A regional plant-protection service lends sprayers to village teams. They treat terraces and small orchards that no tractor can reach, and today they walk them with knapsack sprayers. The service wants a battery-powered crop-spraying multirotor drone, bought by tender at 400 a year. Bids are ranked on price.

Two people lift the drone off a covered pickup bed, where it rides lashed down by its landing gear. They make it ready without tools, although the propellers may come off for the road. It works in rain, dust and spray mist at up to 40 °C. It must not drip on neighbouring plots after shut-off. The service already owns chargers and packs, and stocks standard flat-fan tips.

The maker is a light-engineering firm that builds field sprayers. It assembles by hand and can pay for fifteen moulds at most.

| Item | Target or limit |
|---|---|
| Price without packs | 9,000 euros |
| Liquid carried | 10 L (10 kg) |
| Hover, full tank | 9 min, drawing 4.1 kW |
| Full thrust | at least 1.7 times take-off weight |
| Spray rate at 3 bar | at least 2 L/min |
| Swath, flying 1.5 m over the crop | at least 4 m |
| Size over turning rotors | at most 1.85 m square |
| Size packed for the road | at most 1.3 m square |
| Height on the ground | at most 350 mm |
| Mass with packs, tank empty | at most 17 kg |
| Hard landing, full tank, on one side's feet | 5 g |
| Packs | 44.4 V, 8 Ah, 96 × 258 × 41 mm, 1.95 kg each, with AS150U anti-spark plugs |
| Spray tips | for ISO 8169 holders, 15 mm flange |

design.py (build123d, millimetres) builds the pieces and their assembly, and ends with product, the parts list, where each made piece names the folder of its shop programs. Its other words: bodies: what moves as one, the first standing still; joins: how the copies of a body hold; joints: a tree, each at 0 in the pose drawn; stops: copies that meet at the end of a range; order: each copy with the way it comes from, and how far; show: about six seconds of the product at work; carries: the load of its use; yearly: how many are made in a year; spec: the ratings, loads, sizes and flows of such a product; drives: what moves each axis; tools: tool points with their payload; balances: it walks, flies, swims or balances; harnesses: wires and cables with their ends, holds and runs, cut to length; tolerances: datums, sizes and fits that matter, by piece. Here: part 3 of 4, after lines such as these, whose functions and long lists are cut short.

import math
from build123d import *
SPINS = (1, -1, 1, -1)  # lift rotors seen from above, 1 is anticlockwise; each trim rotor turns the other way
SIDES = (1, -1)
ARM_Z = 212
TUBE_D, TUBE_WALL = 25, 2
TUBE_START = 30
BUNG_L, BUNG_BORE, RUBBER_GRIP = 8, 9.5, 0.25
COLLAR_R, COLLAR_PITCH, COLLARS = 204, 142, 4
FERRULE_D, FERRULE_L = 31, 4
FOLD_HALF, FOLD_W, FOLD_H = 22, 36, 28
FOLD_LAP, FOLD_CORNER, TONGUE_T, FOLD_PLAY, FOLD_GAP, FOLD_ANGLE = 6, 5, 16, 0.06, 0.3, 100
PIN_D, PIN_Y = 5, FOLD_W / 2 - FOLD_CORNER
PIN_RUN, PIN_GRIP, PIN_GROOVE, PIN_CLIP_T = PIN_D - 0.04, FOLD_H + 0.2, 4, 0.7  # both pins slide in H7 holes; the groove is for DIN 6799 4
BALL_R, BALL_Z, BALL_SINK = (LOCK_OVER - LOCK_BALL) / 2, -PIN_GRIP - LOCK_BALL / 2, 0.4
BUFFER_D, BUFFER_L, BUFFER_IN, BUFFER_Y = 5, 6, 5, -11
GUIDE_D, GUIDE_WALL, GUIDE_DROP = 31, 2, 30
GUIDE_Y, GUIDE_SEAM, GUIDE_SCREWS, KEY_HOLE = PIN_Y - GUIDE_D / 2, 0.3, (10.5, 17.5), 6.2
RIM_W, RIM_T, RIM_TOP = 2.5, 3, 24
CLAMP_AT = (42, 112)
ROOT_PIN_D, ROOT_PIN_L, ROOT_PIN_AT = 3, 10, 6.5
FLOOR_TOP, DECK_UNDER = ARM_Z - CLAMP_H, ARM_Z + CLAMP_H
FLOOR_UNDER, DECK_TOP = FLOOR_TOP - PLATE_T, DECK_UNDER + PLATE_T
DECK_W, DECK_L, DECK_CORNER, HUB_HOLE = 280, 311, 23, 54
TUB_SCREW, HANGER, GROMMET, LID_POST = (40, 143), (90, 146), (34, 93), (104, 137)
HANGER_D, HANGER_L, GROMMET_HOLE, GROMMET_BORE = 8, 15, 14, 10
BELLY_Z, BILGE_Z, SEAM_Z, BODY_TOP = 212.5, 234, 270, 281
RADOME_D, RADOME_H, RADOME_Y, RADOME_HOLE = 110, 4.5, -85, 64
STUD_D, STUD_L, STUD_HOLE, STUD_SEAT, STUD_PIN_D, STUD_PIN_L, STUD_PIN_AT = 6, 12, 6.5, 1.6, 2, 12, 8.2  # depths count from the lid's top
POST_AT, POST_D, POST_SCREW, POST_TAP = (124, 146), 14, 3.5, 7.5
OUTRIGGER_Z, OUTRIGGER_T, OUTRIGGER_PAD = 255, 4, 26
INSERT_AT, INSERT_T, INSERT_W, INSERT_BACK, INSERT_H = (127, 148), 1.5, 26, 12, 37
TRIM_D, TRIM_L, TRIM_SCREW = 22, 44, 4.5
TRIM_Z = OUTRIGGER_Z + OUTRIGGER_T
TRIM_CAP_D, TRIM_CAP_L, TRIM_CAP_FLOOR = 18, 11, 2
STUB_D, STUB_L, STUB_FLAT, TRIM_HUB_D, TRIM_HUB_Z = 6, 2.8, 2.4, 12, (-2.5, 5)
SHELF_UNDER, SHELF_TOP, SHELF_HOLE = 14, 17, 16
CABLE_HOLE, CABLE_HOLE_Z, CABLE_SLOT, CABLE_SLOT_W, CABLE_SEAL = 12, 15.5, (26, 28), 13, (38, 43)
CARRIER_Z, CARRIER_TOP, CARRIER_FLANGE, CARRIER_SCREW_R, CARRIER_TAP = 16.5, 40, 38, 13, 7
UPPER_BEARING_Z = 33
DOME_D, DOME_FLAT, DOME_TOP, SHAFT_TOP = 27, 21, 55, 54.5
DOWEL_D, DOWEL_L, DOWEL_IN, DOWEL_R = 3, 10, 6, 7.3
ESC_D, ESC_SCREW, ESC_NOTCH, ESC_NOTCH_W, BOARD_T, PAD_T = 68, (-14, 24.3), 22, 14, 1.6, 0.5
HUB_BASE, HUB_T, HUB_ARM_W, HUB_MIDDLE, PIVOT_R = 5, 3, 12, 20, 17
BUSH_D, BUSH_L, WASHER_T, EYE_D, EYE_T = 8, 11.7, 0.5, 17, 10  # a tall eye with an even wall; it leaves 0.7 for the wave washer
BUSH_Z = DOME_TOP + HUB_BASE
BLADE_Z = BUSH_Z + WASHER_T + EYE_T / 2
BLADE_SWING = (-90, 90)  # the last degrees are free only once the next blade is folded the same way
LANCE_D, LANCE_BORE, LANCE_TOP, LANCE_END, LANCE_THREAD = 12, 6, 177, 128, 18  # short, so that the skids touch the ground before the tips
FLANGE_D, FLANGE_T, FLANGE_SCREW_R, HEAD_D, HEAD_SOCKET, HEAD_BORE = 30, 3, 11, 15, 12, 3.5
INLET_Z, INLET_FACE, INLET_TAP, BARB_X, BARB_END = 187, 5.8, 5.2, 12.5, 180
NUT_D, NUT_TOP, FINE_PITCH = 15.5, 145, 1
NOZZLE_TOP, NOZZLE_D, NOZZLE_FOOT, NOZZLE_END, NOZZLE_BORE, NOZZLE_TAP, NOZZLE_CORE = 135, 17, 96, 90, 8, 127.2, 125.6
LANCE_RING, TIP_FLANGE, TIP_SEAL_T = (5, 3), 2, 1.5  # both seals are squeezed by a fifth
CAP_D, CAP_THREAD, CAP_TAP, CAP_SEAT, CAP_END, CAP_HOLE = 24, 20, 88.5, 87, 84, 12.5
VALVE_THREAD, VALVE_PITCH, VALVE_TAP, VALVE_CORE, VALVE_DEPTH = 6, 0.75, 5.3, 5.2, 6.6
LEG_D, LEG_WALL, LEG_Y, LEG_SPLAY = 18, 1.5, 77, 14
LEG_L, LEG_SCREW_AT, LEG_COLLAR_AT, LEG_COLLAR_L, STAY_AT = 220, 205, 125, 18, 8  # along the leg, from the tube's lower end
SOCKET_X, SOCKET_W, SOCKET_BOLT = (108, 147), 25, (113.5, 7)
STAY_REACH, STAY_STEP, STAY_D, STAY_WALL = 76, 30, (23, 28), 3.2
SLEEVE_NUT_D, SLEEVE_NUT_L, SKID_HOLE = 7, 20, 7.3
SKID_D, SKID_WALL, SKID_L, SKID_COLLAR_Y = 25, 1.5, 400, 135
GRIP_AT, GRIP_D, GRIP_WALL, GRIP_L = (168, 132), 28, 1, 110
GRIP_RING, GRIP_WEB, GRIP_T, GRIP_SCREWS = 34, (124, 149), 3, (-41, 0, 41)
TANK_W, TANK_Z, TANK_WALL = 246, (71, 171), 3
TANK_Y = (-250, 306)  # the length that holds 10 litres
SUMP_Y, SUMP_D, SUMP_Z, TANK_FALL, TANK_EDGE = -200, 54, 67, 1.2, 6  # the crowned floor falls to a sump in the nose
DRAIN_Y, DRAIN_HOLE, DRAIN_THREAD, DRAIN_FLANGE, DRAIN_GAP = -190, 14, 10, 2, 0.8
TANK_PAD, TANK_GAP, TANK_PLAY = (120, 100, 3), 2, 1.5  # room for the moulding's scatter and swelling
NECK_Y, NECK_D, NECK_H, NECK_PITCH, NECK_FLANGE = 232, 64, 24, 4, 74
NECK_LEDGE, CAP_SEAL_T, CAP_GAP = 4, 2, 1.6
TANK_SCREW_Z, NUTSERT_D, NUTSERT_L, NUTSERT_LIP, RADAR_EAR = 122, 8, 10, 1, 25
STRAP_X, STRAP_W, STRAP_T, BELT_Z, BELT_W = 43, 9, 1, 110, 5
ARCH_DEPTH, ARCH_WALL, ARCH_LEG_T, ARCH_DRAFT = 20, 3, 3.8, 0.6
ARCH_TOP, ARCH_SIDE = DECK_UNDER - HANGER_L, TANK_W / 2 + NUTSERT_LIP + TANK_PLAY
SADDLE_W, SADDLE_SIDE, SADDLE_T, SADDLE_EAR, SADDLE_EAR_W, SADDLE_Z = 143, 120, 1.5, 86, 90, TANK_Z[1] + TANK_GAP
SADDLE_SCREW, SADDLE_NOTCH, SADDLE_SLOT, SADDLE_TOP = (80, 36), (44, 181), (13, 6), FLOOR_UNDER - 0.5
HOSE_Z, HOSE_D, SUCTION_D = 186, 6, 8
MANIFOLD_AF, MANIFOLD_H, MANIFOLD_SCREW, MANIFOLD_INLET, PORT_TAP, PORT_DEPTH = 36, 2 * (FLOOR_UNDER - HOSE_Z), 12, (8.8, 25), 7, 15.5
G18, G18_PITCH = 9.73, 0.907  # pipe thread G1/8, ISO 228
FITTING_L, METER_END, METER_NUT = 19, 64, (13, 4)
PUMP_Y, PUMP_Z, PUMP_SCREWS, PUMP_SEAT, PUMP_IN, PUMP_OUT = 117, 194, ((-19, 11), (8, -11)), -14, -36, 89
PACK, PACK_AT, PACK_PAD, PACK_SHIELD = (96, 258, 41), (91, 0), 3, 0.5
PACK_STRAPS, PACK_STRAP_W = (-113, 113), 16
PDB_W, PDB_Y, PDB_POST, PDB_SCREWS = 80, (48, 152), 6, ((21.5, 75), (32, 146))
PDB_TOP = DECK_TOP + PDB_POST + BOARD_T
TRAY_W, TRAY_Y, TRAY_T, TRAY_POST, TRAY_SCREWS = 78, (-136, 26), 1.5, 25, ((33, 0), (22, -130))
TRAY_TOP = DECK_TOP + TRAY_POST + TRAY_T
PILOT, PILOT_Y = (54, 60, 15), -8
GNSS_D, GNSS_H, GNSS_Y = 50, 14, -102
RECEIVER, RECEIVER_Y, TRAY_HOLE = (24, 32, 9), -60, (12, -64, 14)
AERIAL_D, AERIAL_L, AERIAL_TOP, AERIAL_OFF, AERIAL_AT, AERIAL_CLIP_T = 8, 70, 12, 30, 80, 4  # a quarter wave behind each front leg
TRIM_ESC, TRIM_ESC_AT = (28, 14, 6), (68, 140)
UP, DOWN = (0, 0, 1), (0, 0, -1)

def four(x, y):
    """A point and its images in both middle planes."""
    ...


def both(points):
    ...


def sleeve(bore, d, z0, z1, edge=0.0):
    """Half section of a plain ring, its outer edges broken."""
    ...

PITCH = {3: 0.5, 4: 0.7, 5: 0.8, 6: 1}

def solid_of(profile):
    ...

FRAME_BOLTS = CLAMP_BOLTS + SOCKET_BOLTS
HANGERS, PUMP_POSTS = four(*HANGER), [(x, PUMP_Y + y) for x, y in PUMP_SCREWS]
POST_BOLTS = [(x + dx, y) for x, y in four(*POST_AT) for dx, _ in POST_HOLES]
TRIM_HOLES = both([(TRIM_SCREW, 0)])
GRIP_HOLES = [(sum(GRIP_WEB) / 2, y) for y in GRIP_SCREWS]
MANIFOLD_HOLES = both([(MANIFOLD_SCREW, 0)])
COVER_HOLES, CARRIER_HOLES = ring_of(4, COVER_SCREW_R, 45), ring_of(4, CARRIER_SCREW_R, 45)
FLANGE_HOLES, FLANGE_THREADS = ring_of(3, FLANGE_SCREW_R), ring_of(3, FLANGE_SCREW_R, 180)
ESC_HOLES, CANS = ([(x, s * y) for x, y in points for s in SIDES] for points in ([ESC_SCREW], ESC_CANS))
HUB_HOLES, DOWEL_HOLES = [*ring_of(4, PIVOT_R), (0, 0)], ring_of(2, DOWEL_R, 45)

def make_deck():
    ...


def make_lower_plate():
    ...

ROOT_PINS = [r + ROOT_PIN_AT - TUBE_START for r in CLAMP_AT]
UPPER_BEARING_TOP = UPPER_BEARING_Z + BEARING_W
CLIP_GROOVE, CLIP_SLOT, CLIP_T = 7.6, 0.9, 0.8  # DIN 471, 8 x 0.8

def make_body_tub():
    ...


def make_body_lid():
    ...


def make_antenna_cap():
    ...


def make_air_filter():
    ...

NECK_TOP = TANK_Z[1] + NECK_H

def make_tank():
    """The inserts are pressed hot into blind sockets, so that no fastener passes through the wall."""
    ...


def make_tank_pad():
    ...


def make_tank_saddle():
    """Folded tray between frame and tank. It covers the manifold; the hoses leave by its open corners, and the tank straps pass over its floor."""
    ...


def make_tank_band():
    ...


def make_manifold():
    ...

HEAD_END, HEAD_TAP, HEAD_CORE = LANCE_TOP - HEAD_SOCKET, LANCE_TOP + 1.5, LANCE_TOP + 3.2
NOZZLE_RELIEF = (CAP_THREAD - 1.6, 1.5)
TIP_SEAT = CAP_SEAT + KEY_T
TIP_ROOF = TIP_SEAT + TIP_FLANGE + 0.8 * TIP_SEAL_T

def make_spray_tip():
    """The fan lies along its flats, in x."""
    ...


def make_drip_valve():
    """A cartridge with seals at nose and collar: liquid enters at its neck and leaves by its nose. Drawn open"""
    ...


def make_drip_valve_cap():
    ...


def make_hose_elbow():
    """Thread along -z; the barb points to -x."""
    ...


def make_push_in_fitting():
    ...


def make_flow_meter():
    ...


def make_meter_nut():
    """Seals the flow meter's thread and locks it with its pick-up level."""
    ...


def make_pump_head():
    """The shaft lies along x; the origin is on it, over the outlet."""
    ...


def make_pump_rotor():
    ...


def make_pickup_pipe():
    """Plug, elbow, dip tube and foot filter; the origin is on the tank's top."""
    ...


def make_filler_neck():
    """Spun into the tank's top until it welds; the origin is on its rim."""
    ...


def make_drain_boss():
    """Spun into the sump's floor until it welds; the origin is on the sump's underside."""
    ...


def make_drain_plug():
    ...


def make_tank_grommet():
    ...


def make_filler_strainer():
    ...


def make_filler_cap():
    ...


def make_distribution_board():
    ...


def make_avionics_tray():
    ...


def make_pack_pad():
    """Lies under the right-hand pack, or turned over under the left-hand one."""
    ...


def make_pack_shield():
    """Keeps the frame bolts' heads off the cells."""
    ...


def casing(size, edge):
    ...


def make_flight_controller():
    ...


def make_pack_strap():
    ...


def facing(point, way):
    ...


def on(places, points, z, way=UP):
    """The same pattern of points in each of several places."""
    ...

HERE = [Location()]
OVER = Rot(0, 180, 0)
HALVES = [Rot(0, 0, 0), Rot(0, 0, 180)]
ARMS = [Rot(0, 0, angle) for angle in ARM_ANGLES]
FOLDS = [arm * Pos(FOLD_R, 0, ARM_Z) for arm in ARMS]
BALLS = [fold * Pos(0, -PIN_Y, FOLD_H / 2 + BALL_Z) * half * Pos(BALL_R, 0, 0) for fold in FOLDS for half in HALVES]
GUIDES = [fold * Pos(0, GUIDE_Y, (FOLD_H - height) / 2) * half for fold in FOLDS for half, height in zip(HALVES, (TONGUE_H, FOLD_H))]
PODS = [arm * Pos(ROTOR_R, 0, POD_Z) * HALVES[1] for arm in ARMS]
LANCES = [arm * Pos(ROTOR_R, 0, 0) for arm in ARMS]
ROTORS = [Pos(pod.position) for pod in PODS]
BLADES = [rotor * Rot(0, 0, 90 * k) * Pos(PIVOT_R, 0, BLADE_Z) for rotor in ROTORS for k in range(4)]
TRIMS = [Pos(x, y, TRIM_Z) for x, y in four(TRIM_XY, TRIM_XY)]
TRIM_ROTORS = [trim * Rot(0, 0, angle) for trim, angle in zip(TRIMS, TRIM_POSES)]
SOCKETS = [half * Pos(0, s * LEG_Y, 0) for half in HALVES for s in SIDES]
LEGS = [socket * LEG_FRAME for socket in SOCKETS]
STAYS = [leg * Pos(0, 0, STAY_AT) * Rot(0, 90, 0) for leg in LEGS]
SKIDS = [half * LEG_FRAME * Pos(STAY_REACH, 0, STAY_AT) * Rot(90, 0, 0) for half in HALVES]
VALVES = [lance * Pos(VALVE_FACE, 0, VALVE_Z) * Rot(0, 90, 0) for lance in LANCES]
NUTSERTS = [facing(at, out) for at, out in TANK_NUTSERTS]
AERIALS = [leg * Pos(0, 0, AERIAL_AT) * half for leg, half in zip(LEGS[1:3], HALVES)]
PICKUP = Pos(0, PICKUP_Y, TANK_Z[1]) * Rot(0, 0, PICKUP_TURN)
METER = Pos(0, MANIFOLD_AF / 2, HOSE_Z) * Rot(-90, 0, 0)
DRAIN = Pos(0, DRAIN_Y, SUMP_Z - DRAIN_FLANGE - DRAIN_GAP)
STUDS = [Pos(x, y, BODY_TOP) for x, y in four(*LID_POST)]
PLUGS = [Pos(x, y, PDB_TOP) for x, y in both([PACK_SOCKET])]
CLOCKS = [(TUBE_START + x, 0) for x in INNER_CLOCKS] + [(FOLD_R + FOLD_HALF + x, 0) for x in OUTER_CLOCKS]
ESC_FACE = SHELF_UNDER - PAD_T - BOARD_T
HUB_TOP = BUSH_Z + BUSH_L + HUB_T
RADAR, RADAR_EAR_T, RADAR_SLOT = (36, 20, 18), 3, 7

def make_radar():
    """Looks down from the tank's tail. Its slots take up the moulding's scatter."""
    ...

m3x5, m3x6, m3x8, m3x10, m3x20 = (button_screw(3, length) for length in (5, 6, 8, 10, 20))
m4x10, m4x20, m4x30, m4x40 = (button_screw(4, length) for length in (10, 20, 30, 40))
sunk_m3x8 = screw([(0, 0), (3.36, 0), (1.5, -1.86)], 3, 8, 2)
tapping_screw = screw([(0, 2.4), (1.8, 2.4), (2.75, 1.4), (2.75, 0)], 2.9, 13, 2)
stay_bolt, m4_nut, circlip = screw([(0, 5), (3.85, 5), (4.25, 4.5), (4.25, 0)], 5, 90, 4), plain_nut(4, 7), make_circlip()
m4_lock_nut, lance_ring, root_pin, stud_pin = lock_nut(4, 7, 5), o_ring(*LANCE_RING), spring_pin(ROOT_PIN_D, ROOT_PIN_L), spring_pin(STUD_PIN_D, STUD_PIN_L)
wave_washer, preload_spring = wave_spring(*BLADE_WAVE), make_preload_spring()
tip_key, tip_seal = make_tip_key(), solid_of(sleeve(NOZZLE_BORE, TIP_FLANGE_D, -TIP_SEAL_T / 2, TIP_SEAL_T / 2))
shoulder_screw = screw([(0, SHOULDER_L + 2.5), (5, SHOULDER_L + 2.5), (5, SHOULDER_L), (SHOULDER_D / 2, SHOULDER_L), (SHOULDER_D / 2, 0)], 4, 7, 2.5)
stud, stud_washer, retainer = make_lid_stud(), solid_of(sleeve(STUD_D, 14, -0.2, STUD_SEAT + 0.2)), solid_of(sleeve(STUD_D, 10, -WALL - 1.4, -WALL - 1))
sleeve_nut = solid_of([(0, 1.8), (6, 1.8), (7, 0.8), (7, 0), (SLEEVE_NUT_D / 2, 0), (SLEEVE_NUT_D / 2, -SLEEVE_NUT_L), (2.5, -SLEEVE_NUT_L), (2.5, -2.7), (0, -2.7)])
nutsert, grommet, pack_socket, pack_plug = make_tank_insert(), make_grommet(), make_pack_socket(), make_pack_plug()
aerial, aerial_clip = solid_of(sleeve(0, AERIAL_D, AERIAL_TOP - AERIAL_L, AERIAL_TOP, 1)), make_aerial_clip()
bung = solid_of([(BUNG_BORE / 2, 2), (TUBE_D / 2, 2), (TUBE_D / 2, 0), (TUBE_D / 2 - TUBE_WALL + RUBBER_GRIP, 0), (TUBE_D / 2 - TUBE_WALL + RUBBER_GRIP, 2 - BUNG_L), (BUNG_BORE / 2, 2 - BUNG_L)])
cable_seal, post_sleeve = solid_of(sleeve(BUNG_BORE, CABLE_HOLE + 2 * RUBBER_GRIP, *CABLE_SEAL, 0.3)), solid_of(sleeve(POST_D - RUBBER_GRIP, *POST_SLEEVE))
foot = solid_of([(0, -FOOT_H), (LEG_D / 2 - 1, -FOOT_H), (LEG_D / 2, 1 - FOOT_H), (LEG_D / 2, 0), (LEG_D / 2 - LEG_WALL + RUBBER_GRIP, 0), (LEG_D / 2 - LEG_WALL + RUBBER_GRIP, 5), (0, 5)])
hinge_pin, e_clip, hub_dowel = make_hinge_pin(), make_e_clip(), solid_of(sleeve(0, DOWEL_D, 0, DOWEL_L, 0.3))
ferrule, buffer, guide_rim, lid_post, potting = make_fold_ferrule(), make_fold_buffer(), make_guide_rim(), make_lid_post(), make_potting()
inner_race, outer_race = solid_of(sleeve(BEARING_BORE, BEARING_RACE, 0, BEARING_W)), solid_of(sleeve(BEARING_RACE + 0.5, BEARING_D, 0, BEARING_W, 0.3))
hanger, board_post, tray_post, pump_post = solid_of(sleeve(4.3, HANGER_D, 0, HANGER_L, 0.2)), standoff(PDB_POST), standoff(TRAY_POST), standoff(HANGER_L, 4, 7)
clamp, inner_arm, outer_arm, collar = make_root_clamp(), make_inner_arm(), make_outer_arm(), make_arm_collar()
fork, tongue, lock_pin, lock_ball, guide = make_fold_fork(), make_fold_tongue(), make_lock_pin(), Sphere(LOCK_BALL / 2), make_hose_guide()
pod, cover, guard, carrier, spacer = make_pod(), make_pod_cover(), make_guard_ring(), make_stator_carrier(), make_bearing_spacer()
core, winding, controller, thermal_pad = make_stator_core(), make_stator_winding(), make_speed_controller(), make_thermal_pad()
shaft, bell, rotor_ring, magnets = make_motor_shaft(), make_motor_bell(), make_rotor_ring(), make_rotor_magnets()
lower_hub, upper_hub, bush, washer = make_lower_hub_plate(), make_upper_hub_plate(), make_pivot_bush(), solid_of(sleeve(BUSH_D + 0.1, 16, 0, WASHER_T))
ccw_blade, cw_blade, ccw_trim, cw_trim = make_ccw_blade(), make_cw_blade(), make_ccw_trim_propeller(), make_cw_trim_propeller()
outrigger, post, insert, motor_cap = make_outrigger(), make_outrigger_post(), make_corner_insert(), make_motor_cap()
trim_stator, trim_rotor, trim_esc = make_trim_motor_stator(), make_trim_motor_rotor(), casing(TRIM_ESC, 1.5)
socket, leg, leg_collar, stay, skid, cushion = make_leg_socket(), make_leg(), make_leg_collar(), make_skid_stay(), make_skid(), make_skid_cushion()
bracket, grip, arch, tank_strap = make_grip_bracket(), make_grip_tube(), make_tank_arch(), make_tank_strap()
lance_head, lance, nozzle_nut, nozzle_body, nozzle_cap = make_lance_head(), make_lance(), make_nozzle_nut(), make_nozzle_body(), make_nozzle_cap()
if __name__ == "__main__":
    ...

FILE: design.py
    tip, valve, valve_cap, hose_elbow, fitting = make_spray_tip(), make_drip_valve(), make_drip_valve_cap(), make_hose_elbow(), make_push_in_fitting()
    pack, pack_pad, pack_shield, pack_strap = casing(PACK, 4), make_pack_pad(), make_pack_shield(), make_pack_strap()

    assembly = Compound(children=[
        Pos(0, 0, FLOOR_UNDER) * make_lower_plate(),  # Lower plate-1
        Pos(0, 0, DECK_UNDER) * make_deck(),  # Deck-1
        *[arm * Pos(r, 0, ARM_Z) * Plane.YZ.location * clamp for arm in ARMS for r in CLAMP_AT],  # Root clamp
        *[p * root_pin for p in on(ARMS, [(TUBE_START + x, TUBE_WALL - TUBE_D / 2) for x in ROOT_PINS], ARM_Z, (0, -1, 0))],  # Root pin
        *[p * m4x40 for p in on(HERE, FRAME_BOLTS, DECK_TOP)],  # Frame bolt
        *[p * m4_nut for p in on(HERE, FRAME_BOLTS, FLOOR_UNDER, DOWN)],  # Frame nut, thread lock
        *[p * grommet for p in on(HERE, both([GROMMET]), DECK_TOP)],  # Grommet
        *[p * hanger for p in on(HERE, HANGERS, DECK_UNDER, DOWN)],  # Hanger spacer
        *[p * m4x30 for p in on(HERE, HANGERS, DECK_TOP)],  # Hanger screw
        *[p * pump_post for p in on(HERE, PUMP_POSTS, DECK_UNDER, DOWN)],  # Pump post
        *[p * m4x40 for p in on(HERE, PUMP_POSTS, PUMP_Z + PUMP_SEAT, DOWN)],  # Pump screw, nylon patch

        *[arm * Pos(TUBE_START, 0, ARM_Z) * inner_arm for arm in ARMS],  # Inner arm
        *[p * bung for p in on(ARMS, [(TUBE_START, 0)], ARM_Z, (-1, 0, 0))],  # Cable bung
        *[p * Pos(FOLD_HALF, 0, 0) * outer_arm for p in FOLDS],  # Outer arm
        *[arm * Pos(COLLAR_R + k * COLLAR_PITCH, 0, ARM_Z) * Rot(0, 90, 0) * collar for arm in ARMS for k in range(COLLARS)],  # Arm collar
        *[p * m3x5 for p in on(ARMS, CLOCKS, ARM_Z + TUBE_D / 2)],  # Tube screw, thread lock
        *[p * fork for p in FOLDS],  # Fold fork
        *[p * tongue for p in FOLDS],  # Fold tongue
        *[p * Pos(s * (FOLD_HALF + FERRULE_L / 2), 0, 0) * Rot(0, 90, 0) * ferrule for p in FOLDS for s in SIDES],  # Fold ferrule
        *[p * buffer for p in on(FOLDS, [(-FOLD_LAP - FOLD_GAP, BUFFER_Y)], 0, (1, 0, 0))],  # Fold buffer
        *[p * Pos(0, PIN_Y, FOLD_H / 2) * hinge_pin for p in FOLDS],  # Hinge pin
        *[p * Pos(0, PIN_Y, FOLD_H / 2 - PIN_GRIP - PIN_CLIP_T) * Rot(0, 0, -90) * e_clip for p in FOLDS],  # Hinge clip
        *[p * Pos(0, -PIN_Y, FOLD_H / 2) * lock_pin for p in FOLDS],  # Lock pin
        *[p * lock_ball for p in BALLS],  # Lock ball
        *[p * guide for p in GUIDES],  # Hose guide
        *[p * Pos(FOLD_HALF - RIM_T, 0, -GUIDE_DROP) * Plane.YZ.location * guide_rim for p in GUIDES],  # Guide rim
        *[p * m3x6 for p in on(GUIDES, [(x, 0) for x in GUIDE_SCREWS], -FOLD_H / 2 - GUIDE_WALL, DOWN)],  # Guide screw, thread lock

        *[p * pod for p in PODS],  # Pod
        *[p * Pos(0, 0, CABLE_HOLE_Z) * Rot(0, 90, 0) * cable_seal for p in PODS],  # Cable seal
        *[p * cover for p in PODS],  # Pod cover
        *[p * m3x8 for p in on(PODS, COVER_HOLES, 0, DOWN)],  # Cover screw, thread lock
        *[p * guard for p in PODS],  # Guard ring
        *[p * carrier for p in PODS],  # Stator carrier
        *[p * sunk_m3x8 for p in on(PODS, CARRIER_HOLES, SHELF_UNDER + 0.04, DOWN)],  # Carrier screw, thread lock
        *[p * core for p in PODS],  # Stator core
        *[p * winding for p in PODS],  # Stator winding
        *[p * Pos(0, 0, z) * outer_race for p in PODS for z in (UPPER_BEARING_Z, CARRIER_Z)],  # Bearing outer ring
        *[p * Pos(0, 0, z) * inner_race for p in PODS for z in (UPPER_BEARING_Z, CARRIER_Z)],  # Bearing inner ring
        *[p * spacer for p in PODS],  # Bearing spacer
        *[p * Pos(0, 0, SHELF_UNDER - PAD_T) * thermal_pad for p in PODS],  # Thermal pad
        *[p * Pos(0, 0, SHELF_UNDER - PAD_T) * Rot(180, 0, 0) * controller for p in PODS],  # Speed controller
        *[p * Pos(0, 0, ESC_FACE) * Rot(180, 0, 0) * potting for p in PODS],  # Potting
        *[p * m3x5 for p in on(PODS, ESC_HOLES, ESC_FACE, DOWN)],  # Controller screw, thread lock
        *[p * shaft for p in ROTORS],  # Motor shaft
        *[p * Pos(0, 0, UPPER_BEARING_TOP) * preload_spring for p in ROTORS],  # Preload spring
        *[p * Pos(0, 0, CARRIER_Z - CLIP_SLOT) * circlip for p in ROTORS],  # Circlip
        *[p * bell for p in ROTORS],  # Motor bell
        *[p * rotor_ring for p in ROTORS],  # Rotor ring
        *[p * magnets for p in ROTORS],  # Rotor magnets

        *[p * hub_dowel for p in on(ROTORS, DOWEL_HOLES, DOME_TOP - DOWEL_IN)],  # Hub dowel
        *[p * Pos(0, 0, DOME_TOP) * lower_hub for p in ROTORS],  # Lower hub plate
        *[p * Pos(0, 0, HUB_TOP - HUB_T) * upper_hub for p in ROTORS],  # Upper hub plate
        *[p * bush for p in on(ROTORS, HUB_HOLES, BUSH_Z)],  # Pivot bush
        *[p * Pos(0, 0, z) * washer for z in (BUSH_Z - BLADE_Z, EYE_T / 2) for p in BLADES],  # Friction washer
        *[p * Pos(0, 0, EYE_T / 2 + WASHER_T) * wave_washer for p in BLADES],  # Wave washer
        *[p * ccw_blade for k, p in enumerate(BLADES) if SPINS[k // 4] > 0],  # CCW blade
        *[p * cw_blade for k, p in enumerate(BLADES) if SPINS[k // 4] < 0],  # CW blade
        *[p * m4x20 for p in on(ROTORS, HUB_HOLES[:4], HUB_TOP)],  # Pivot screw, thread lock
        *[p * Pos(0, 0, HUB_TOP) * m4x30 for p in ROTORS],  # Hub screw, thread lock

        *[Pos(x, y, DECK_TOP) * HALVES[y < 0] * insert for x, y in four(*INSERT_AT)],  # Corner insert
        *[Pos(x, y, DECK_TOP) * post for x, y in four(*POST_AT)],  # Outrigger post
        *[p * m3x8 for p in on(HERE, POST_BOLTS, DECK_UNDER, DOWN)],  # Post screw, nylon patch
        *[Pos(x, y, OUTRIGGER_Z + OUTRIGGER_T * (x * y < 0)) * Rot(180 * (y < 0), 180 * (x < 0), 0) * outrigger for x, y in four(*POST_AT)],  # Outrigger
        *[p * m3x10 for p in on(HERE, POST_BOLTS, TRIM_Z)],  # Outrigger screw, nylon patch
        *[p * trim_stator for p in TRIMS],  # Trim motor stator
        *[p * trim_rotor for p in TRIM_ROTORS],  # Trim motor rotor
        *[p * Pos(0, 0, -OUTRIGGER_T) * motor_cap for p in TRIMS],  # Motor cap
        *[p * m3x10 for p in on(TRIMS, TRIM_HOLES, -OUTRIGGER_T - TRIM_CAP_FLOOR, DOWN)],  # Trim motor screw, thread lock
        *[p * Pos(0, 0, TRIM_L - TRIM_HUB_Z[0]) * ccw_trim for p, spin in zip(TRIM_ROTORS, SPINS) if spin < 0],  # CCW trim propeller
        *[p * Pos(0, 0, TRIM_L - TRIM_HUB_Z[0]) * cw_trim for p, spin in zip(TRIM_ROTORS, SPINS) if spin > 0],  # CW trim propeller
        *[p * Pos(0, 0, TRIM_L + TRIM_HUB_Z[1] - TRIM_HUB_Z[0]) * m3x10 for p in TRIM_ROTORS],  # Trim hub screw, thread lock

        Pos(0, 0, 0) * make_body_tub(),  # Body tub-1
        *[p * tapping_screw for p in on(HERE, four(*TUB_SCREW), DECK_TOP)],  # Tub screw
        Pos(0, 0, 0) * make_body_lid(),  # Body lid-1
        Pos(0, RADOME_Y, BODY_TOP) * make_antenna_cap(),  # Antenna cap-1
        *[Pos(x, y, DECK_TOP) * lid_post for x, y in four(*LID_POST)],  # Lid post
        *[Pos(x, y, DECK_TOP) * post_sleeve for x, y in four(*LID_POST)],  # Post sleeve
        *[p * m4x10 for p in on(HERE, four(*LID_POST), DECK_UNDER, DOWN)],  # Lid post screw, nylon patch
        *[p * stud_pin for p in on(STUDS, [(-STUD_PIN_L / 2, 0)], -STUD_PIN_AT, (1, 0, 0))],  # Stud pin
        *[p * stud for p in STUDS],  # Lid stud
        *[p * stud_washer for p in STUDS],  # Stud washer
        *[p * retainer for p in STUDS],  # Stud retainer
        HALVES[1] * Pos(0, DECK_L / 2 + 1, DECK_TOP) * Rot(90, 0, 0) * make_air_filter(),  # Air filter-1

        *[p * socket for p in SOCKETS],  # Leg socket
        *[p * leg for p in LEGS],  # Leg
        *[p * facing((0, -SOCKET_W / 2, LEG_SCREW_AT), (0, -1, 0)) * m4x30 for p in LEGS],  # Leg screw
        *[p * facing((0, SOCKET_W / 2, LEG_SCREW_AT), (0, 1, 0)) * m4_nut for p in LEGS],  # Leg nut, thread lock
        *[p * Pos(0, 0, LEG_COLLAR_AT) * leg_collar for p in LEGS],  # Leg collar
        *[p * foot for p in LEGS],  # Leg plug
        *[p * stay for p in STAYS],  # Skid stay
        *[p * Pos(0, 0, -LEG_D / 2) * OVER * stay_bolt for p in STAYS],  # Stay bolt, thread lock
        *[p * Pos(0, 0, STAY_REACH + SKID_D / 2) * sleeve_nut for p in STAYS],  # Sleeve nut
        *[p * skid for p in SKIDS],  # Skid
        *[p * Pos(0, 0, s * SKID_COLLAR_Y) * collar for p in SKIDS for s in SIDES],  # Skid collar
        *[p * end * Pos(0, 0, SKID_L / 2) * cushion for p in SKIDS for end in (Location(), OVER)],  # Skid cushion
        *[half * bracket for half in HALVES],  # Grip bracket
        *[half * Pos(GRIP_AT[0], 0, GRIP_AT[1]) * Rot(90, 0, 0) * grip for half in HALVES],  # Grip tube
        *[p * m3x6 for p in on(HALVES, GRIP_HOLES, FLOOR_UNDER - GRIP_T, DOWN)],  # Grip screw, thread lock

        Pos(0, 0, 0) * make_tank(),  # Tank-1
        *[p * nutsert for p in NUTSERTS],  # Tank insert
        *[half * Pos(0, -HANGER[1], 0) * Rot(90, 0, 0) * arch for half in HALVES],  # Tank arch
        *[Pos(x, y, ARCH_TOP - ARCH_WALL) * Rot(0, 180, 90) * m4_lock_nut for x, y in four(*HANGER)],  # Arch nut
        *[p * Pos(0, 0, NUTSERT_LIP) * shoulder_screw for p in NUTSERTS[:4]],  # Tank screw, nylon patch
        *[p * Pos(0, 0, NUTSERT_LIP + RADAR_EAR_T) * m4x10 for p in NUTSERTS[4:]],  # Radar screw, nylon patch
        Pos(0, TANK_Y[1] + NUTSERT_LIP, TANK_SCREW_Z) * make_radar(),  # Radar altimeter-1
        Pos(0, 0, 0) * make_tank_saddle(),  # Tank saddle-1
        Pos(0, 0, SADDLE_Z - TANK_PAD[2]) * make_tank_pad(),  # Tank pad-1
        *[p * m3x5 for p in on(HERE, four(*SADDLE_SCREW), FLOOR_UNDER - SADDLE_T, DOWN)],  # Saddle screw, thread lock
        *[Pos(s * STRAP_X, 0, 0) * tank_strap for s in SIDES],  # Tank strap
        Pos(0, 0, 0) * make_tank_band(),  # Tank band-1
        Pos(0, NECK_Y, NECK_TOP) * make_filler_neck(),  # Filler neck-1
        Pos(0, NECK_Y, NECK_TOP - NECK_LEDGE) * make_filler_strainer(),  # Filler strainer-1
        Pos(0, NECK_Y, NECK_TOP + CAP_GAP / 2) * solid_of(sleeve(NECK_D - 8, NECK_D + 2 * RUBBER_GRIP, -CAP_SEAL_T / 2, CAP_SEAL_T / 2)),  # Cap seal-1
        Pos(0, NECK_Y, NECK_TOP) * make_filler_cap(),  # Filler cap-1
        PICKUP * make_tank_grommet(),  # Tank grommet-1
        PICKUP * make_pickup_pipe(),  # Pickup pipe-1
        Pos(0, DRAIN_Y, SUMP_Z) * make_drain_boss(),  # Drain boss-1
        DRAIN * solid_of(sleeve(DRAIN_THREAD, 17, -0.1, DRAIN_GAP + 0.1)),  # Drain seal-1
        DRAIN * OVER * make_drain_plug(),  # Drain plug-1
        Pos(0, PUMP_Y, PUMP_Z) * make_pump_head(),  # Pump head-1
        Pos(0, PUMP_Y, PUMP_Z) * make_pump_rotor(),  # Pump rotor-1
        METER * make_flow_meter(),  # Flow meter-1
        METER * make_meter_nut(),  # Meter nut-1
        Pos(0, 0, HOSE_Z) * make_manifold(),  # Manifold-1
        *[p * m3x20 for p in on(HERE, MANIFOLD_HOLES, FLOOR_UNDER - MANIFOLD_H, DOWN)],  # Manifold screw, thread lock
        *[arm * Pos(MANIFOLD_AF / 2, 0, HOSE_Z) * Rot(0, 90, 0) * fitting for arm in ARMS],  # Hose fitting
        *[p * lance_head for p in LANCES],  # Lance head

        *[p * m3x6 for p in on(PODS, FLANGE_THREADS, -FLANGE_T, DOWN)],  # Lance screw, thread lock
        *[p * Pos(-INLET_FACE, 0, INLET_Z) * Rot(0, -90, 0) * hose_elbow for p in LANCES],  # Hose elbow
        *[p * lance for p in LANCES],  # Lance
        *[p * nozzle_nut for p in LANCES],  # Nozzle nut
        *[p * Pos(0, 0, (LANCE_END + NOZZLE_CORE) / 2) * lance_ring for p in LANCES],  # Lance O-ring
        *[p * Pos(0, 0, (TIP_ROOF + TIP_SEAT + TIP_FLANGE) / 2) * tip_seal for p in LANCES],  # Tip seal
        *[p * nozzle_body for p in LANCES],  # Nozzle body
        *[p * nozzle_cap for p in LANCES],  # Nozzle cap
        *[Pos(p.position) * tip for p in LANCES],  # Spray tip
        *[Pos(p.position) * Pos(0, 0, CAP_SEAT) * tip_key for p in LANCES],  # Tip key
        *[p * valve for p in VALVES],  # Drip valve
        *[p * valve_cap for p in VALVES],  # Drip valve cap

        *[p * board_post for p in on(HERE, both(PDB_SCREWS), DECK_TOP)],  # Board post
        Pos(0, 0, DECK_TOP + PDB_POST) * make_distribution_board(),  # Distribution board-1
        *[p * pack_socket for p in PLUGS],  # Pack socket
        *[p * pack_plug for p in PLUGS],  # Pack plug
        *[p * m3x5 for p in on(HERE, both(PDB_SCREWS), PDB_TOP)],  # Board screw, thread lock
        *[p * tray_post for p in on(HERE, both(TRAY_SCREWS), DECK_TOP)],  # Tray post
        Pos(0, 0, TRAY_TOP - TRAY_T) * make_avionics_tray(),  # Avionics tray-1
        *[p * m3x5 for p in on(HERE, both(TRAY_SCREWS), TRAY_TOP)],  # Tray screw, thread lock
        Pos(0, PILOT_Y, TRAY_TOP) * make_flight_controller(),  # Flight controller-1
        Pos(0, GNSS_Y, TRAY_TOP) * solid_of(sleeve(0, GNSS_D, 0, GNSS_H, 2)),  # GNSS antenna-1
        Pos(0, RECEIVER_Y, DECK_TOP) * casing(RECEIVER, 1),  # Radio receiver-1
        *[p * aerial_clip for p in AERIALS],  # Aerial clip
        *[p * Pos(0, AERIAL_OFF, 0) * aerial for p in AERIALS],  # Aerial
        *[Pos(x, y, DECK_TOP) * trim_esc for x, y in four(*TRIM_ESC_AT)],  # Trim controller
        *[p * pack_pad for p in (Pos(0, 0, DECK_TOP), Pos(0, 0, DECK_TOP + PACK_PAD) * OVER)],  # Pack pad
        *[Pos(x, y, DECK_TOP + PACK_PAD) * pack_shield for x, y in both([PACK_AT])],  # Pack shield
        *[Pos(x, y, DECK_TOP + PACK_PAD + PACK_SHIELD) * pack for x, y in both([PACK_AT])],  # Battery
        *[Pos(x, y, DECK_UNDER) * pack_strap for x, y in both([(PACK_AT[0], y) for y in PACK_STRAPS])],  # Pack strap
    ])


# ---- Product

def one(name, k=0):
    return f"{name}-{k + 1}"


def some(name, count, k=0):
    """The k-th set of so many copies."""
    return [one(name, k * count + i) for i in range(count)]


def locked(name):
    return f"{name}, thread lock"


def patched(name):
    """Locked by a dry patch, where liquid thread lock would craze the ASA."""
    return f"{name}, nylon patch"


def point(place, x=0.0, y=0.0, z=0.0):
    return [round(v, 3) for v in (place * Pos(x, y, z)).position]


def way(place, x=0.0, y=0.0, z=0.0):
    return [round(v, 6) for v in (place * Pos(x, y, z)).position - place.position]


def put(copies, coming=UP, travel=40):
    return {"put": [copies] if isinstance(copies, str) else copies, "from": list(coming), "travel": travel}


def group(name, first, *steps):
    return {"group": name, "steps": [{"put": [first]}, *steps]}


def made(material, finish, *names):
    return {name: {"folder": name.lower().replace(" ", "_"), "material": material, "finish": finish} for name in names}


def bought(what, material, finish, grams, **more):
    return {"bought": what, "material": material, "finish": finish, "grams": grams, **more}


def standard(size, *names):
    return {name: {"bought": size, "material": "stainless steel 304", "finish": "blackened steel"} for name in names}


def thread(male, d, start, end, pitch=None):
    ends = [[0, 0, p] if isinstance(p, (int, float)) else list(p) for p in (start, end)]
    return {"male": male, "d": d, "pitch": pitch or PITCH[d], "from": ends[0], "to": ends[1]}


def post_of(length, grams, d=3, flats=5.5):
    return bought(f"male-female hexagon standoff M{d} x {length} + 6, {flats} across flats, aluminium, with locking patch", "aluminium", "aluminium", grams,
                  threads=[thread(True, d, 0, -6), thread(False, d, length, length - min(length - 1.5, 10))])


def blade(k):
    return one("CCW blade" if SPINS[k // 4] > 0 else "CW blade", k // 8 * 4 + k % 4)


def trim_blade(k):
    return one("CCW trim propeller" if SPINS[k] < 0 else "CW trim propeller", k // 2)


AL, AL_HARD, AL_SHEET, AL_PROFILE = "aluminium 6061-T6", "aluminium 7075-T6", "aluminium 5052-H32", "aluminium 6063-T6"
BLACK, SLATE, GREY, RED, GOLD = (f"{colour} anodised" for colour in ("#1d1d20", "#5d6572", "#55565c", "#d01810", "#f4d67c"))
WHITE = "#e6e6e8 paint"
STATOR = "brushless outrunner motor 6218, 170 KV, 24 slots, 28 poles: wound stator and magnet set"
TRIM_MOTOR = "brushless outrunner motor 1730, 200 KV, 44 V, 200 W"
PUMP = "diaphragm pump with brushless motor 48 V 40 W, 3 L/min at 3 bar, with controller, check valves, a bypass that opens at 3.5 bar, and push-in ports for 8 and 6 mm tube"
DRIP_VALVE = "anti-drip diaphragm valve cartridge M6 x 0.75 with seals, opens at 0.5 bar"
LOCK_PIN = "ball lock pin 5 x 28.2 grip, low push-button head with return spring, stainless, 10 kN double shear"

PIECES = {
    **made(AL_HARD, BLACK, "Lower plate", "Deck", "Inner arm", "Outer arm"),
    **made(AL_HARD, SLATE, "Fold fork", "Fold tongue"),
    **made(AL_HARD, GREY, "Leg"),
    **made(AL_HARD, "aluminium", "Lower hub plate", "Upper hub plate", "Outrigger"),
    **made(AL, BLACK, "Root clamp", "Leg socket", "Fold ferrule"),
    **made(AL, SLATE, "Pod", "Motor bell"),
    **made(AL, GREY, "Lance head", "Lance", "Motor cap"),
    **made(AL, RED, "Arm collar", "Leg collar"),
    **made(AL_HARD, WHITE, "Skid"),
    **made(AL, WHITE, "Grip tube"),
    **made(AL, GOLD, "Guard ring"),
    **made(AL, "aluminium", "Pod cover", "Stator carrier", "Bearing spacer", "Outrigger post", "Lid post", "Manifold"),
    **made(AL_PROFILE, SLATE, "Hose guide"),
    **made(AL_SHEET, "#6f7076 anodised", "Grip bracket"),
    **made(AL_SHEET, "#c9c9cc anodised", "Tank saddle"),
    **made("stainless steel 303", "stainless steel", "Motor shaft", "Pivot bush"),
    **made("mild steel S235", "nickel", "Rotor ring"),
    **made("PA6-GF30", "#b4b0aa plastic", "CCW blade", "CW blade", "CCW trim propeller", "CW trim propeller"),
    **made("PA6-GF30", "#606167 plastic", "Skid stay"),
    **made("PA6-GF30", "#e2e2e6 plastic", "Tank arch"),
    **made("ASA", "#e2e2e6 plastic", "Body tub", "Body lid"),
    **made("ASA", "#26262a plastic", "Antenna cap", "Corner insert"),
    **made("acetal (POM)", "#3a34d0 plastic", "Nozzle nut", "Nozzle cap"),
    **made("acetal (POM)", "#5c5a6c plastic", "Nozzle body", "Tip key"),
    **made("ASA", "#55565c plastic", "Aerial clip"),
    **made(AL_SHEET, "aluminium", "Avionics tray"),
    **made("HDPE", "#eeeeee plastic", "Tank"),
    **made("rubber EPDM", "grey rubber", "Skid cushion"),
    **made("rubber EPDM", "black rubber", "Guide rim"),
    **made("foam", "grey foam", "Air filter", "Pack pad", "Tank pad"),
    **made("PC V0", "black plastic", "Pack shield"),
    **made("silicone", "grey rubber", "Thermal pad"),  # ceramic-filled gap pad sheet, 2 W/m K
    **made("FR4", "green plastic", "Speed controller", "Distribution board"),
    "Skid collar": {"folder": "arm_collar", "material": AL, "finish": RED},
    **standard("ISO7380 M3x5", *[locked(f"{name} screw") for name in ("Tube", "Controller", "Saddle", "Board", "Tray")]),
    **standard("ISO7380 M3x6", *[locked(f"{name} screw") for name in ("Guide", "Grip", "Lance")]),
    **standard("ISO7380 M3x8", locked("Cover screw"), patched("Post screw")),
    **standard("ISO7380 M3x10", locked("Trim motor screw"), locked("Trim hub screw"), patched("Outrigger screw")),
    **standard("ISO7380 M3x20", locked("Manifold screw")),
    **standard("ISO7380 M4x10", patched("Lid post screw"), patched("Radar screw")),
    **standard("ISO7380 M4x20", locked("Pivot screw")),
    **standard("ISO7380 M4x30", "Hanger screw", "Leg screw", locked("Hub screw")),
    **standard("ISO7380 M4x40", "Frame bolt", patched("Pump screw")),
    **standard("ISO4762 M5x90", locked("Stay bolt")),
    **standard("ISO10642 M3x8", locked("Carrier screw")),
    **standard("ISO4032 M4", locked("Frame nut"), locked("Leg nut")),
    **standard("ISO10511 M4", "Arch nut"),
    **standard("TAPPING 2.9x13", "Tub screw"),
    **standard(f"ISO2338 {DOWEL_D}x{DOWEL_L}", "Hub dowel"),
    "Bearing outer ring": {"bought": "BEARING 698"},
    "Bearing inner ring": {"bought": "BEARING 698"},
    "Circlip": bought("shaft circlip DIN 471 8 x 0.8, groove 7.6 x 0.9", "stainless spring steel 301", "stainless steel", 0.24, flexible=True),
    "Friction washer": bought("ptfe washer 8.1 x 16 x 0.5", "PTFE", "white plastic", 0.16),
    "Wave washer": bought("single-wave spring washer 8.4 x 15 x 0.25, free height 1.3, 23 N/mm", "stainless spring steel 301", "stainless steel", 0.24, flexible=True),
    "Preload spring": bought("three-wave bearing preload washer 8.2 x 11 x 0.2, free height 1.25, 50 N/mm", "stainless spring steel 301", "stainless steel", 0.07, flexible=True),
    "Hinge pin": bought("headed clevis pin 5 x 28.2 grip, grooved for a retaining clip", "stainless steel 304", "blackened steel", 5.2),
    "Hinge clip": {"bought": f"DIN6799 {PIN_GROOVE}", "material": "stainless spring steel 301"},
    "Lock pin": bought(LOCK_PIN, "stainless steel 304", "blackened steel", 8),
    "Lock ball": bought(LOCK_PIN, "stainless steel 420", "stainless steel", 0.017),
    "Fold buffer": bought("push-in rubber buffer 5 x 6, 70 Shore A", "rubber EPDM", "black rubber", 0.14),
    "Root pin": bought(f"slotted spring pin ISO 8752 {ROOT_PIN_D} x {ROOT_PIN_L}", "stainless spring steel 301", "stainless steel", 0.33),
    "Stud pin": bought(f"slotted spring pin ISO 8752 {STUD_PIN_D} x {STUD_PIN_L}", "stainless spring steel 301", "stainless steel", 0.18),
    "Lid stud": bought("quarter-turn stud 6 x 12 with spiral cam, detent and folding bail", "stainless steel 304", "stainless steel", 4.6),
    "Stud washer": bought("rubber spring washer 6 x 14 x 2", "rubber EPDM", "black rubber", 0.3),
    "Stud retainer": bought("push-on retaining washer 6 x 10 x 0.4", "stainless spring steel 301", "stainless steel", 0.15, flexible=True),
    patched("Tank screw"): bought("low-head shoulder screw M4 x 7, shoulder 5 x 7, hexagon socket 2.5", "stainless steel 304", "blackened steel", 3.2, threads=[thread(True, 4, 0, -7)]),
    "Potting": bought("two-part thermally conductive silicone potting compound", "silicone", "black rubber", 18),
    "Lance O-ring": {"bought": "ORING {}x{}".format(*LANCE_RING), "material": "rubber FKM"},
    "Tip seal": bought("flat nozzle gasket 8 x 15 x 1.5", "rubber FKM", "black rubber", 0.35),
    "Cap seal": bought("flat cap gasket 56 x 64.5 x 2", "rubber FKM", "black rubber", 3),
    "Grommet": bought("quick-fit rubber grommet for a 14 mm hole, 14 x 10, 3 mm panel", "rubber EPDM", "black rubber", 1, flexible=True),
    "Cable bung": bought("slit rubber cable bung for a 21 mm bore", "rubber EPDM", "black rubber", 3),
    "Cable seal": bought("rubber cable sleeve 9.5 x 12.5 x 5", "rubber EPDM", "black rubber", 0.3),
    "Post sleeve": bought("rubber sleeve for a 14 mm rod, wall 1, 40 long", "rubber EPDM", "black rubber", 2.4),
    "Tank grommet": bought("top-hat rubber grommet for an 18 mm hole and a 14 mm pipe", "rubber FKM", "black rubber", 2.3),
    "Hanger spacer": bought("aluminium round spacer M4 x 15, plain, outside 8", "aluminium", "aluminium", 1.45),
    "Pump post": post_of(HANGER_L, 1.6, 4, 7),
    "Tray post": post_of(TRAY_POST, 1.8),
    "Board post": post_of(PDB_POST, 0.5),
    "Sleeve nut": bought("sleeve nut M5 x 20, flat head 14, hexagon socket 4", "stainless steel 304", "blackened steel", 5.7, threads=[thread(False, 5, -SLEEVE_NUT_L, -2.7)]),
    "Tank insert": bought("blind flanged heat-set insert M4, knurled body 8 x 10", "stainless steel 316", "stainless steel", 4, threads=[thread(False, 4, NUTSERT_LIP, 2 - NUTSERT_L)]),
    "Drain boss": bought("spin-weld tank boss M10 x 1, low flange", "HDPE", "#eeeeee plastic", 0.7, threads=[thread(False, DRAIN_THREAD, -DRAIN_FLANGE, TANK_WALL, FINE_PITCH)]),
    "Drain plug": bought("knurled drain plug M10 x 1", "PP", "white plastic", 1.2, threads=[thread(True, DRAIN_THREAD, 0, -6, FINE_PITCH)]),
    "Drain seal": bought("flat gasket 10 x 17 x 1", "rubber FKM", "black rubber", 0.27),
    "Meter nut": bought("lock nut G1/8 with sealing ring, 13 across flats", "stainless steel 316", "stainless steel", 2.3, threads=[thread(False, G18, 0, METER_NUT[1], G18_PITCH)]),
    "Leg plug": bought("ribbed tube end plug for tube 18 x 1.5", "rubber EPDM", "black rubber", 2),
    "Stator core": bought(STATOR, "electrical steel M270-35A", "steel", 155),
    "Stator winding": bought(STATOR, "copper", "copper", 90),
    "Rotor magnets": bought(STATOR, "neodymium", "nickel", 57),
    "Trim motor stator": bought(TRIM_MOTOR, "aluminium", GREY, 42, threads=[thread(False, 3, (x, y, 0), (x, y, 5.5)) for x, y in TRIM_HOLES]),
    "Trim motor rotor": bought(TRIM_MOTOR, "aluminium", GREY, 36, threads=[thread(False, 3, TRIM_L + STUB_L, TRIM_L + STUB_L - 9)]),
    "Trim controller": bought("potted brushless speed controller for 12S, 60 V 10 A", "epoxy", "black plastic", 8),
    "Pump head": bought(PUMP, "PP", "black plastic", 190),
    "Pump rotor": bought(PUMP, "aluminium", GREY, 60),
    "Flow meter": bought("turbine flow meter, G1/8 to 6 mm push-in, 0.3 to 6 L/min, 5 V Hall output", "acetal (POM)", "white plastic", 18, threads=[thread(True, G18, 6, -6, G18_PITCH)]),
    "Hose fitting": bought("push-in fitting M5, 6 mm tube, straight, 10 bar", "stainless steel 316", "stainless steel", 11, threads=[thread(True, 5, 0, -4)]),
    "Hose elbow": bought("swivel hose elbow M5 with gasket and union nut, for 6 x 4 hose", "stainless steel 316", "stainless steel", 3.2, threads=[thread(True, 5, 0, -3)]),
    "Spray tip": bought("flat-fan spray tip 110-015, 0.6 L/min at 3 bar", "acetal (POM)", "#3a34d0 plastic", 1.4),
    "Drip valve": bought(DRIP_VALVE, "PP", "white plastic", 1.5, threads=[thread(True, VALVE_THREAD, 0, -4, VALVE_PITCH), thread(True, 8, 6, 13, FINE_PITCH)]),
    "Drip valve cap": bought(DRIP_VALVE, "PP", "#f6c814 plastic", 1, threads=[thread(False, 8, 7, 13, FINE_PITCH)]),
    "Pickup pipe": bought("tank pick-up pipe with 8 mm push-in elbow and 50 mesh foot filter", "PP", "white plastic", 10),
    "Filler neck": bought("spin-weld tank neck, thread 64 x 4", "HDPE", "#eeeeee plastic", 18, threads=[thread(True, NECK_D, 0, -19, NECK_PITCH)]),
    "Filler strainer": bought("filler strainer basket 56 x 50", "PP", "blue plastic", 10),
    "Filler cap": bought("vented tank cap 64 x 4", "PP", "black plastic", 24, threads=[thread(False, NECK_D, -16, 1.5, NECK_PITCH)]),
    "Tank strap": bought("polyester webbing strap 9 mm with cam buckle", "fabric", "#303034 plastic", 16, flexible=True),
    "Tank band": bought("polyester webbing band 5 mm", "fabric", "white plastic", 7, flexible=True),
    "Pack strap": bought("hook-and-loop cinch strap 16 x 450 with return buckle", "fabric", "black plastic", 7, flexible=True),
    "Battery": bought("lithium polymer battery 12S, 44.4 V 8 Ah, 25C, with protection, thermistor and AWG8 leads", "PC", "#2d3a55 plastic", 1950),
    "Flight controller": bought("flight controller 5 V 2 W with two inertial units, barometer, geofence and return-to-home failsafe", "aluminium", BLACK, 70),
    "GNSS antenna": bought("GNSS antenna with compass, 5 V", "ABS", "black plastic", 32),
    "Radio receiver": bought("diversity radio receiver 2.4 GHz with two U.FL sockets, S.BUS, 5 V", "ABS", "black plastic", 9),
    "Aerial": bought("sleeve dipole aerial 2.4 GHz, 8 x 70, sealed, with coaxial lead and U.FL plug", "ABS", "#55565c plastic", 5),
    "Pack socket": bought("anti-spark board connector AS150U, male, right-angled, 70 A, 150 A for a minute", "PA6", "black plastic", 14),
    "Pack plug": bought("anti-spark cable connector AS150U, female, 70 A, 150 A for a minute", "PA6", "black plastic", 20),
    "Radar altimeter": bought("radar altimeter 24 GHz, 5 V 1 W, IP67", "PC", "black plastic", 30),
}

THREADS = {
    "Lance head": [thread(False, LANCE_D, HEAD_END, HEAD_TAP, FINE_PITCH)],
    "Lance": [thread(True, LANCE_D, z, z + s * LANCE_THREAD, FINE_PITCH) for z, s in zip((LANCE_END, LANCE_TOP), SIDES)],
    "Nozzle nut": [thread(False, LANCE_D, NUT_TOP, NOZZLE_TOP, FINE_PITCH)],
    "Nozzle body": [thread(False, LANCE_D, NOZZLE_TOP, NOZZLE_TAP, FINE_PITCH), thread(True, CAP_THREAD, NOZZLE_END, NOZZLE_FOOT - NOZZLE_RELIEF[1], FINE_PITCH)],
    "Nozzle cap": [thread(False, CAP_THREAD, NOZZLE_FOOT, CAP_TAP, FINE_PITCH)],
}
for name, threads in THREADS.items():
    PIECES[name]["threads"] = threads

BODIES, JOINS, JOINTS, STOPS, DRIVES, ORDER = {"frame": []}, [], [], [], [], []
LOCK_FREE, LOCK_OUT = 28, 36

for k, (fold_at, pod_at, trim_at) in enumerate(zip(FOLDS, PODS, TRIMS)):
    this, n, out = (lambda name: one(name, k)), k + 1, way(fold_at, 1)
    back = [-v for v in out]
    collars, clocks = some("Arm collar", COLLARS, k), some(locked("Tube screw"), 3, k)
    guides, guide_screws = some("Hose guide", 2, k), some(locked("Guide screw"), 4, k)
    ferrules, rims, clamps, root_pins = (some(name, 2, k) for name in ("Fold ferrule", "Guide rim", "Root clamp", "Root pin"))
    outer_rings, inner_rings = some("Bearing outer ring", 2, k), some("Bearing inner ring", 2, k)
    blades, washers = [blade(4 * k + i) for i in range(4)], [some("Friction washer", 4, k + 4 * layer) for layer in (0, 1)]
    cover_screws, carrier_screws = some(locked("Cover screw"), 4, k), some(locked("Carrier screw"), 4, k)
    board_screws, lance_screws, pivot_screws = some(locked("Controller screw"), 2, k), some(locked("Lance screw"), 3, k), some(locked("Pivot screw"), 4, k)

    BODIES[f"arm {n}"] = [*map(this, ("Fold tongue", "Outer arm", "Pod", "Cable seal", "Pod cover", "Guard ring", "Stator carrier", "Stator core", "Stator winding", "Bearing spacer", "Thermal pad", "Speed controller", "Potting",
                                      "Lance head", "Hose elbow", "Lance", "Nozzle nut", "Lance O-ring", "Nozzle body", "Tip seal", "Nozzle cap", "Spray tip", "Tip key", "Drip valve", "Drip valve cap")),
                          collars[3], ferrules[0], guides[0], rims[0], *guide_screws[:2], *clocks[1:], *outer_rings, *cover_screws, *carrier_screws, *board_screws, *lance_screws]
    balls = {f"lock ball {n}{side}": 2 * k + i for i, side in enumerate("ab")}
    BODIES[f"lock {n}"] = [this("Lock pin")]
    BODIES[f"rotor {n}"] = [*map(this, ("Motor shaft", "Preload spring", "Circlip", "Motor bell", "Rotor ring", "Rotor magnets", "Lower hub plate", "Upper hub plate", locked("Hub screw"))),
                            *inner_rings, *some("Hub dowel", 2, k), *some("Pivot bush", 5, k), *washers[0], *washers[1], *some("Wave washer", 4, k), *pivot_screws]
    BODIES[f"trim rotor {n}"] = [this("Trim motor rotor"), trim_blade(k), this(locked("Trim hub screw"))]

    JOINS += [[clamp, this("Inner arm"), "clamp"] for clamp in clamps] + [[*pair, "press"] for pair in zip(root_pins, clamps)]
    JOINS += [[*pair, "glue"] for pair in zip([*ferrules, *rims, this("Potting")], [this("Outer arm"), this("Inner arm"), *guides, this("Speed controller")])]
    JOINS += [[this(a), this(b), "glue"] for a, b in (("Inner arm", "Fold fork"), ("Outer arm", "Fold tongue"), ("Outer arm", "Pod"), ("Guard ring", "Pod"), ("Stator core", "Stator carrier"),
                                                      ("Rotor ring", "Motor bell"), ("Rotor magnets", "Rotor ring"), ("Leg collar", "Leg"))]
    JOINS += [[collar, this("Outer arm" if collar == collars[3] else "Inner arm"), "glue"] for collar in collars]
    # The outer rings' seats are M7; they are drawn at their nominal size
    JOINS += [[ring, this("Stator carrier"), "press"] for ring in outer_rings] + [[ring, this("Motor shaft"), "glue"] for ring in inner_rings]
    JOINS += [[pin, this("Motor bell"), "press"] for pin in (this("Motor shaft"), *some("Hub dowel", 2, k))]
    JOINS += [[this("Fold buffer"), this("Fold fork"), "press"], [this("Stud pin"), this("Lid post"), "press"], [this("Stud retainer"), this("Lid stud"), "press"],
              [this("Post sleeve"), this("Lid post"), "press"], [this("Leg plug"), this("Leg"), "press"], [this("Cable bung"), this("Inner arm"), "press"],
              [this("Cable seal"), this("Pod"), "press"], [this("Skid collar"), one("Skid", k // 2), "glue"], [this("Skid cushion"), one("Skid", k // 2), "press"]]
    JOINS += [[this(name), "Deck-1", "glue"] for name in ("Trim controller", "Corner insert")]  # double-sided acrylic foam tape

    JOINTS += [
        {"name": f"lock {n}", "type": "slide", "on": "frame", "moves": f"lock {n}", "at": point(fold_at, 0, -PIN_Y), "axis": UP, "range": [0, LOCK_OUT], "comes_out": True,
         "after": dict.fromkeys(balls, BALL_SINK), "holds_by": [one("Lock ball", 2 * k), this("Fold fork")]},
        {"name": f"fold {n}", "type": "hinge", "on": "frame", "moves": f"arm {n}", "at": point(fold_at, 0, PIN_Y), "axis": UP, "range": [0, FOLD_ANGLE], "after": {**dict.fromkeys(balls, BALL_SINK), f"lock {n}": LOCK_FREE}},
        {"name": f"rotor {n}", "type": "hinge", "on": f"arm {n}", "moves": f"rotor {n}", "at": point(pod_at, z=UPPER_BEARING_Z), "axis": [0, 0, SPINS[k]]},
        {"name": f"trim rotor {n}", "type": "hinge", "on": "frame", "moves": f"trim rotor {n}", "at": point(trim_at, z=TRIM_L / 2), "axis": [0, 0, -SPINS[k]]},
    ]
    STOPS += [{"joint": f"fold {n}", "at": angle, "between": [this("Fold tongue"), this(stop)]} for angle, stop in ((0, "Fold buffer"), (FOLD_ANGLE, "Fold fork"))]
    STOPS.append({"joint": f"lock {n}", "at": 0, "between": [this("Lock pin"), this("Fold fork")]})
    for name, i in balls.items():  # the pin's sprung spindle holds them out
        BODIES[name] = [one("Lock ball", i)]
        JOINTS.append({"name": name, "type": "slide", "on": f"lock {n}", "moves": name, "at": point(BALLS[i]), "axis": way(BALLS[i], -1), "range": [0, BALL_SINK], "holds_by": [this("Lock pin"), one("Lock ball", i)]})
    for i, copy in enumerate(blades):
        name = f"blade {n}{'abcd'[i]}"
        BODIES[name] = [copy]
        JOINTS.append({"name": name, "type": "hinge", "on": f"rotor {n}", "moves": name, "at": point(BLADES[4 * k + i]), "axis": [0, 0, SPINS[k]], "range": BLADE_SWING, "holds_by": [washers[1][i], copy]})
    DRIVES += [{"joint": f"rotor {n}", "by": [this("Stator core"), this("Rotor magnets")], "rated": 2, "peak": 3.8, "speed": 6 * 6200, "brake": False},
               {"joint": f"trim rotor {n}", "by": [this("Trim motor stator"), this("Trim motor rotor")], "rated": 0.12, "peak": 0.22, "speed": 6 * 7500, "brake": False}]

    ORDER += [
        group(f"stator {n}", this("Stator carrier"), put([outer_rings[0], inner_rings[0]], DOWN), put(this("Bearing spacer"), DOWN), put([outer_rings[1], inner_rings[1]], DOWN),
              put([this("Stator core"), this("Stator winding")])),
        group(f"bell {n}", this("Motor bell"), put(this("Motor shaft"), DOWN), put(this("Rotor ring"), DOWN), put(this("Rotor magnets"), DOWN), put(some("Hub dowel", 2, k)), put(this("Preload spring"), DOWN)),
        group(f"outer arm {n}", this("Pod"), put(f"@stator {n}"), put(carrier_screws, DOWN), put(this("Guard ring")), put(f"@bell {n}"), {"put": [this("Circlip")], "in_place": "opened"},
              put(this("Cable seal"), back), put(this("Thermal pad"), DOWN), put(this("Speed controller"), DOWN), put(board_screws, DOWN), {"put": [this("Potting")], "in_place": "poured"},
              put(this("Outer arm"), back), put([collars[3], ferrules[0]], back, 120), put(this("Fold tongue"), back), put(clocks[1:])),
        *[group(f"guide {n}{half}", guide, put(rim, DOWN)) for half, guide, rim in zip("ab", guides, rims)],
        group(f"whole arm {n}", this("Inner arm"), put([*collars[:3], ferrules[1]], out, 320), put(clamps, back, 110), put(root_pins, way(fold_at, y=-1)), put(this("Fold fork"), out), put(clocks[0]), put(this("Fold buffer"), out),
              put(f"@outer arm {n}", out), put(this("Hinge pin")), put(this("Hinge clip"), way(fold_at, y=1)), put([this("Lock pin"), *some("Lock ball", 2, k)]),
              put(this("Cable bung"), back), *[put(f"@guide {n}{half}", DOWN) for half in "ab"], put(guide_screws, DOWN)),
        group(f"lance {n}", this("Lance head"), put(this("Hose elbow"), back), put(this("Pod cover")), put(lance_screws, DOWN),
              *[put(this(name), DOWN) for name in ("Lance", "Nozzle nut", "Lance O-ring", "Nozzle body", "Tip seal", "Spray tip", "Tip key", "Nozzle cap")], put([this("Drip valve"), this("Drip valve cap")], out)),
        group(f"propeller {n}", this("Lower hub plate"), put(some("Pivot bush", 5, k)), put(washers[0]), put(blades), put(washers[1]), put(some("Wave washer", 4, k)), put(this("Upper hub plate")), put(pivot_screws)),
        group(f"outrigger {n}", this("Outrigger"), put([this("Trim motor stator"), this("Trim motor rotor")]), put(this("Motor cap"), DOWN), put(some(locked("Trim motor screw"), 2, k), DOWN)),
        group(f"leg {n}", this("Leg socket"), put(this("Leg"), way(LEGS[k], z=-1)), put(this("Leg screw"), way(LEGS[k], y=-1)), put(this(locked("Leg nut")), way(LEGS[k], y=1)),
              put(this("Leg collar"), way(LEGS[k], z=-1), 150), put(this("Leg plug"), way(LEGS[k], z=-1))),
    ]

for k, skid_at in enumerate(SKIDS):
    ends = [way(skid_at, z=s) for s in SIDES]
    JOINS.append([one("Grip tube", k), one("Grip bracket", k), "glue"])
    JOINS += [[one("Aerial clip", k), other, "glue"] for other in (one("Aerial", k), one("Leg", k + 1))]
    JOINS += [[one("Pack socket", k), "Distribution board-1", "solder"], [one("Pack plug", k), one("Pack socket", k), "press"]]
    ORDER += [group(f"skid {k + 1}", one("Skid", k), *[put(copy, end, 90) for name in ("Skid collar", "Skid cushion") for copy, end in zip(some(name, 2, k), ends)]),
              group(f"grip {k + 1}", one("Grip bracket", k), put(one("Grip tube", k), ends[0], 120))]

AVIONICS = ["Flight controller-1", "GNSS antenna-1"]
JOINS += [[copy, "Avionics tray-1", "glue"] for copy in AVIONICS] + [["Radio receiver-1", "Deck-1", "glue"]]  # double-sided damping foam
JOINS.append(["Antenna cap-1", "Body lid-1", "glue"])
JOINS += [["Air filter-1", "Deck-1", "glue"], ["Tank pad-1", "Tank saddle-1", "glue"]]  # self-adhesive
JOINS += [[copy, "Tank-1", "press"] for copy in some("Tank insert", 6)] + [["Drain boss-1", "Tank-1", "weld"]]
JOINS += [["Tank grommet-1", "Tank-1", "press"], ["Cap seal-1", "Filler cap-1", "press"], ["Pickup pipe-1", "Tank grommet-1", "press"], ["Filler neck-1", "Tank-1", "weld"], ["Filler strainer-1", "Filler neck-1", "rests"]]
JOINS += [[copy, "Tank-1", "tie"] for copy in (*some("Tank strap", 2), "Tank band-1")]  # the straps are drawn tight by cam buckles
JOINS += [[one("Pack strap", k), one("Battery", k % 2), "tie"] for k in range(4)]  # hook and loop
JOINS += [[one("Pack pad", k), other, "glue"] for k in range(2) for other in ("Deck-1", one("Pack shield", k))]  # self-adhesive on both faces
BODIES.update({"pump shaft": ["Pump rotor-1"], "filler cap": ["Filler cap-1", "Cap seal-1"]})
JOINTS += [{"name": "pump", "type": "hinge", "on": "frame", "moves": "pump shaft", "at": [40, PUMP_Y, PUMP_Z], "axis": [1, 0, 0]},
           {"name": "filler cap", "type": "screw", "on": "frame", "moves": "filler cap", "at": [0, NECK_Y, NECK_TOP], "axis": UP, "pitch": NECK_PITCH, "range": [0, 1800], "comes_out": True}]
DRIVES.append({"joint": "pump", "by": ["Pump head-1", "Pump rotor-1"], "rated": 0.12, "peak": 0.25, "speed": 6 * 3000, "brake": False})

ORDER += [
    group("meter", "Flow meter-1", put("Meter nut-1", (0, -1, 0))),
    group("manifold", "Manifold-1", put("@meter", (0, 1, 0)), *[put(one("Hose fitting", k), way(arm, 1)) for k, arm in enumerate(ARMS)]),
    *[group(f"arch {k + 1}", one("Tank arch", k), put(some("Arch nut", 2, k), way(half, y=1))) for k, half in enumerate(HALVES)],
    group("filler cap", "Filler cap-1", put("Cap seal-1", DOWN)),
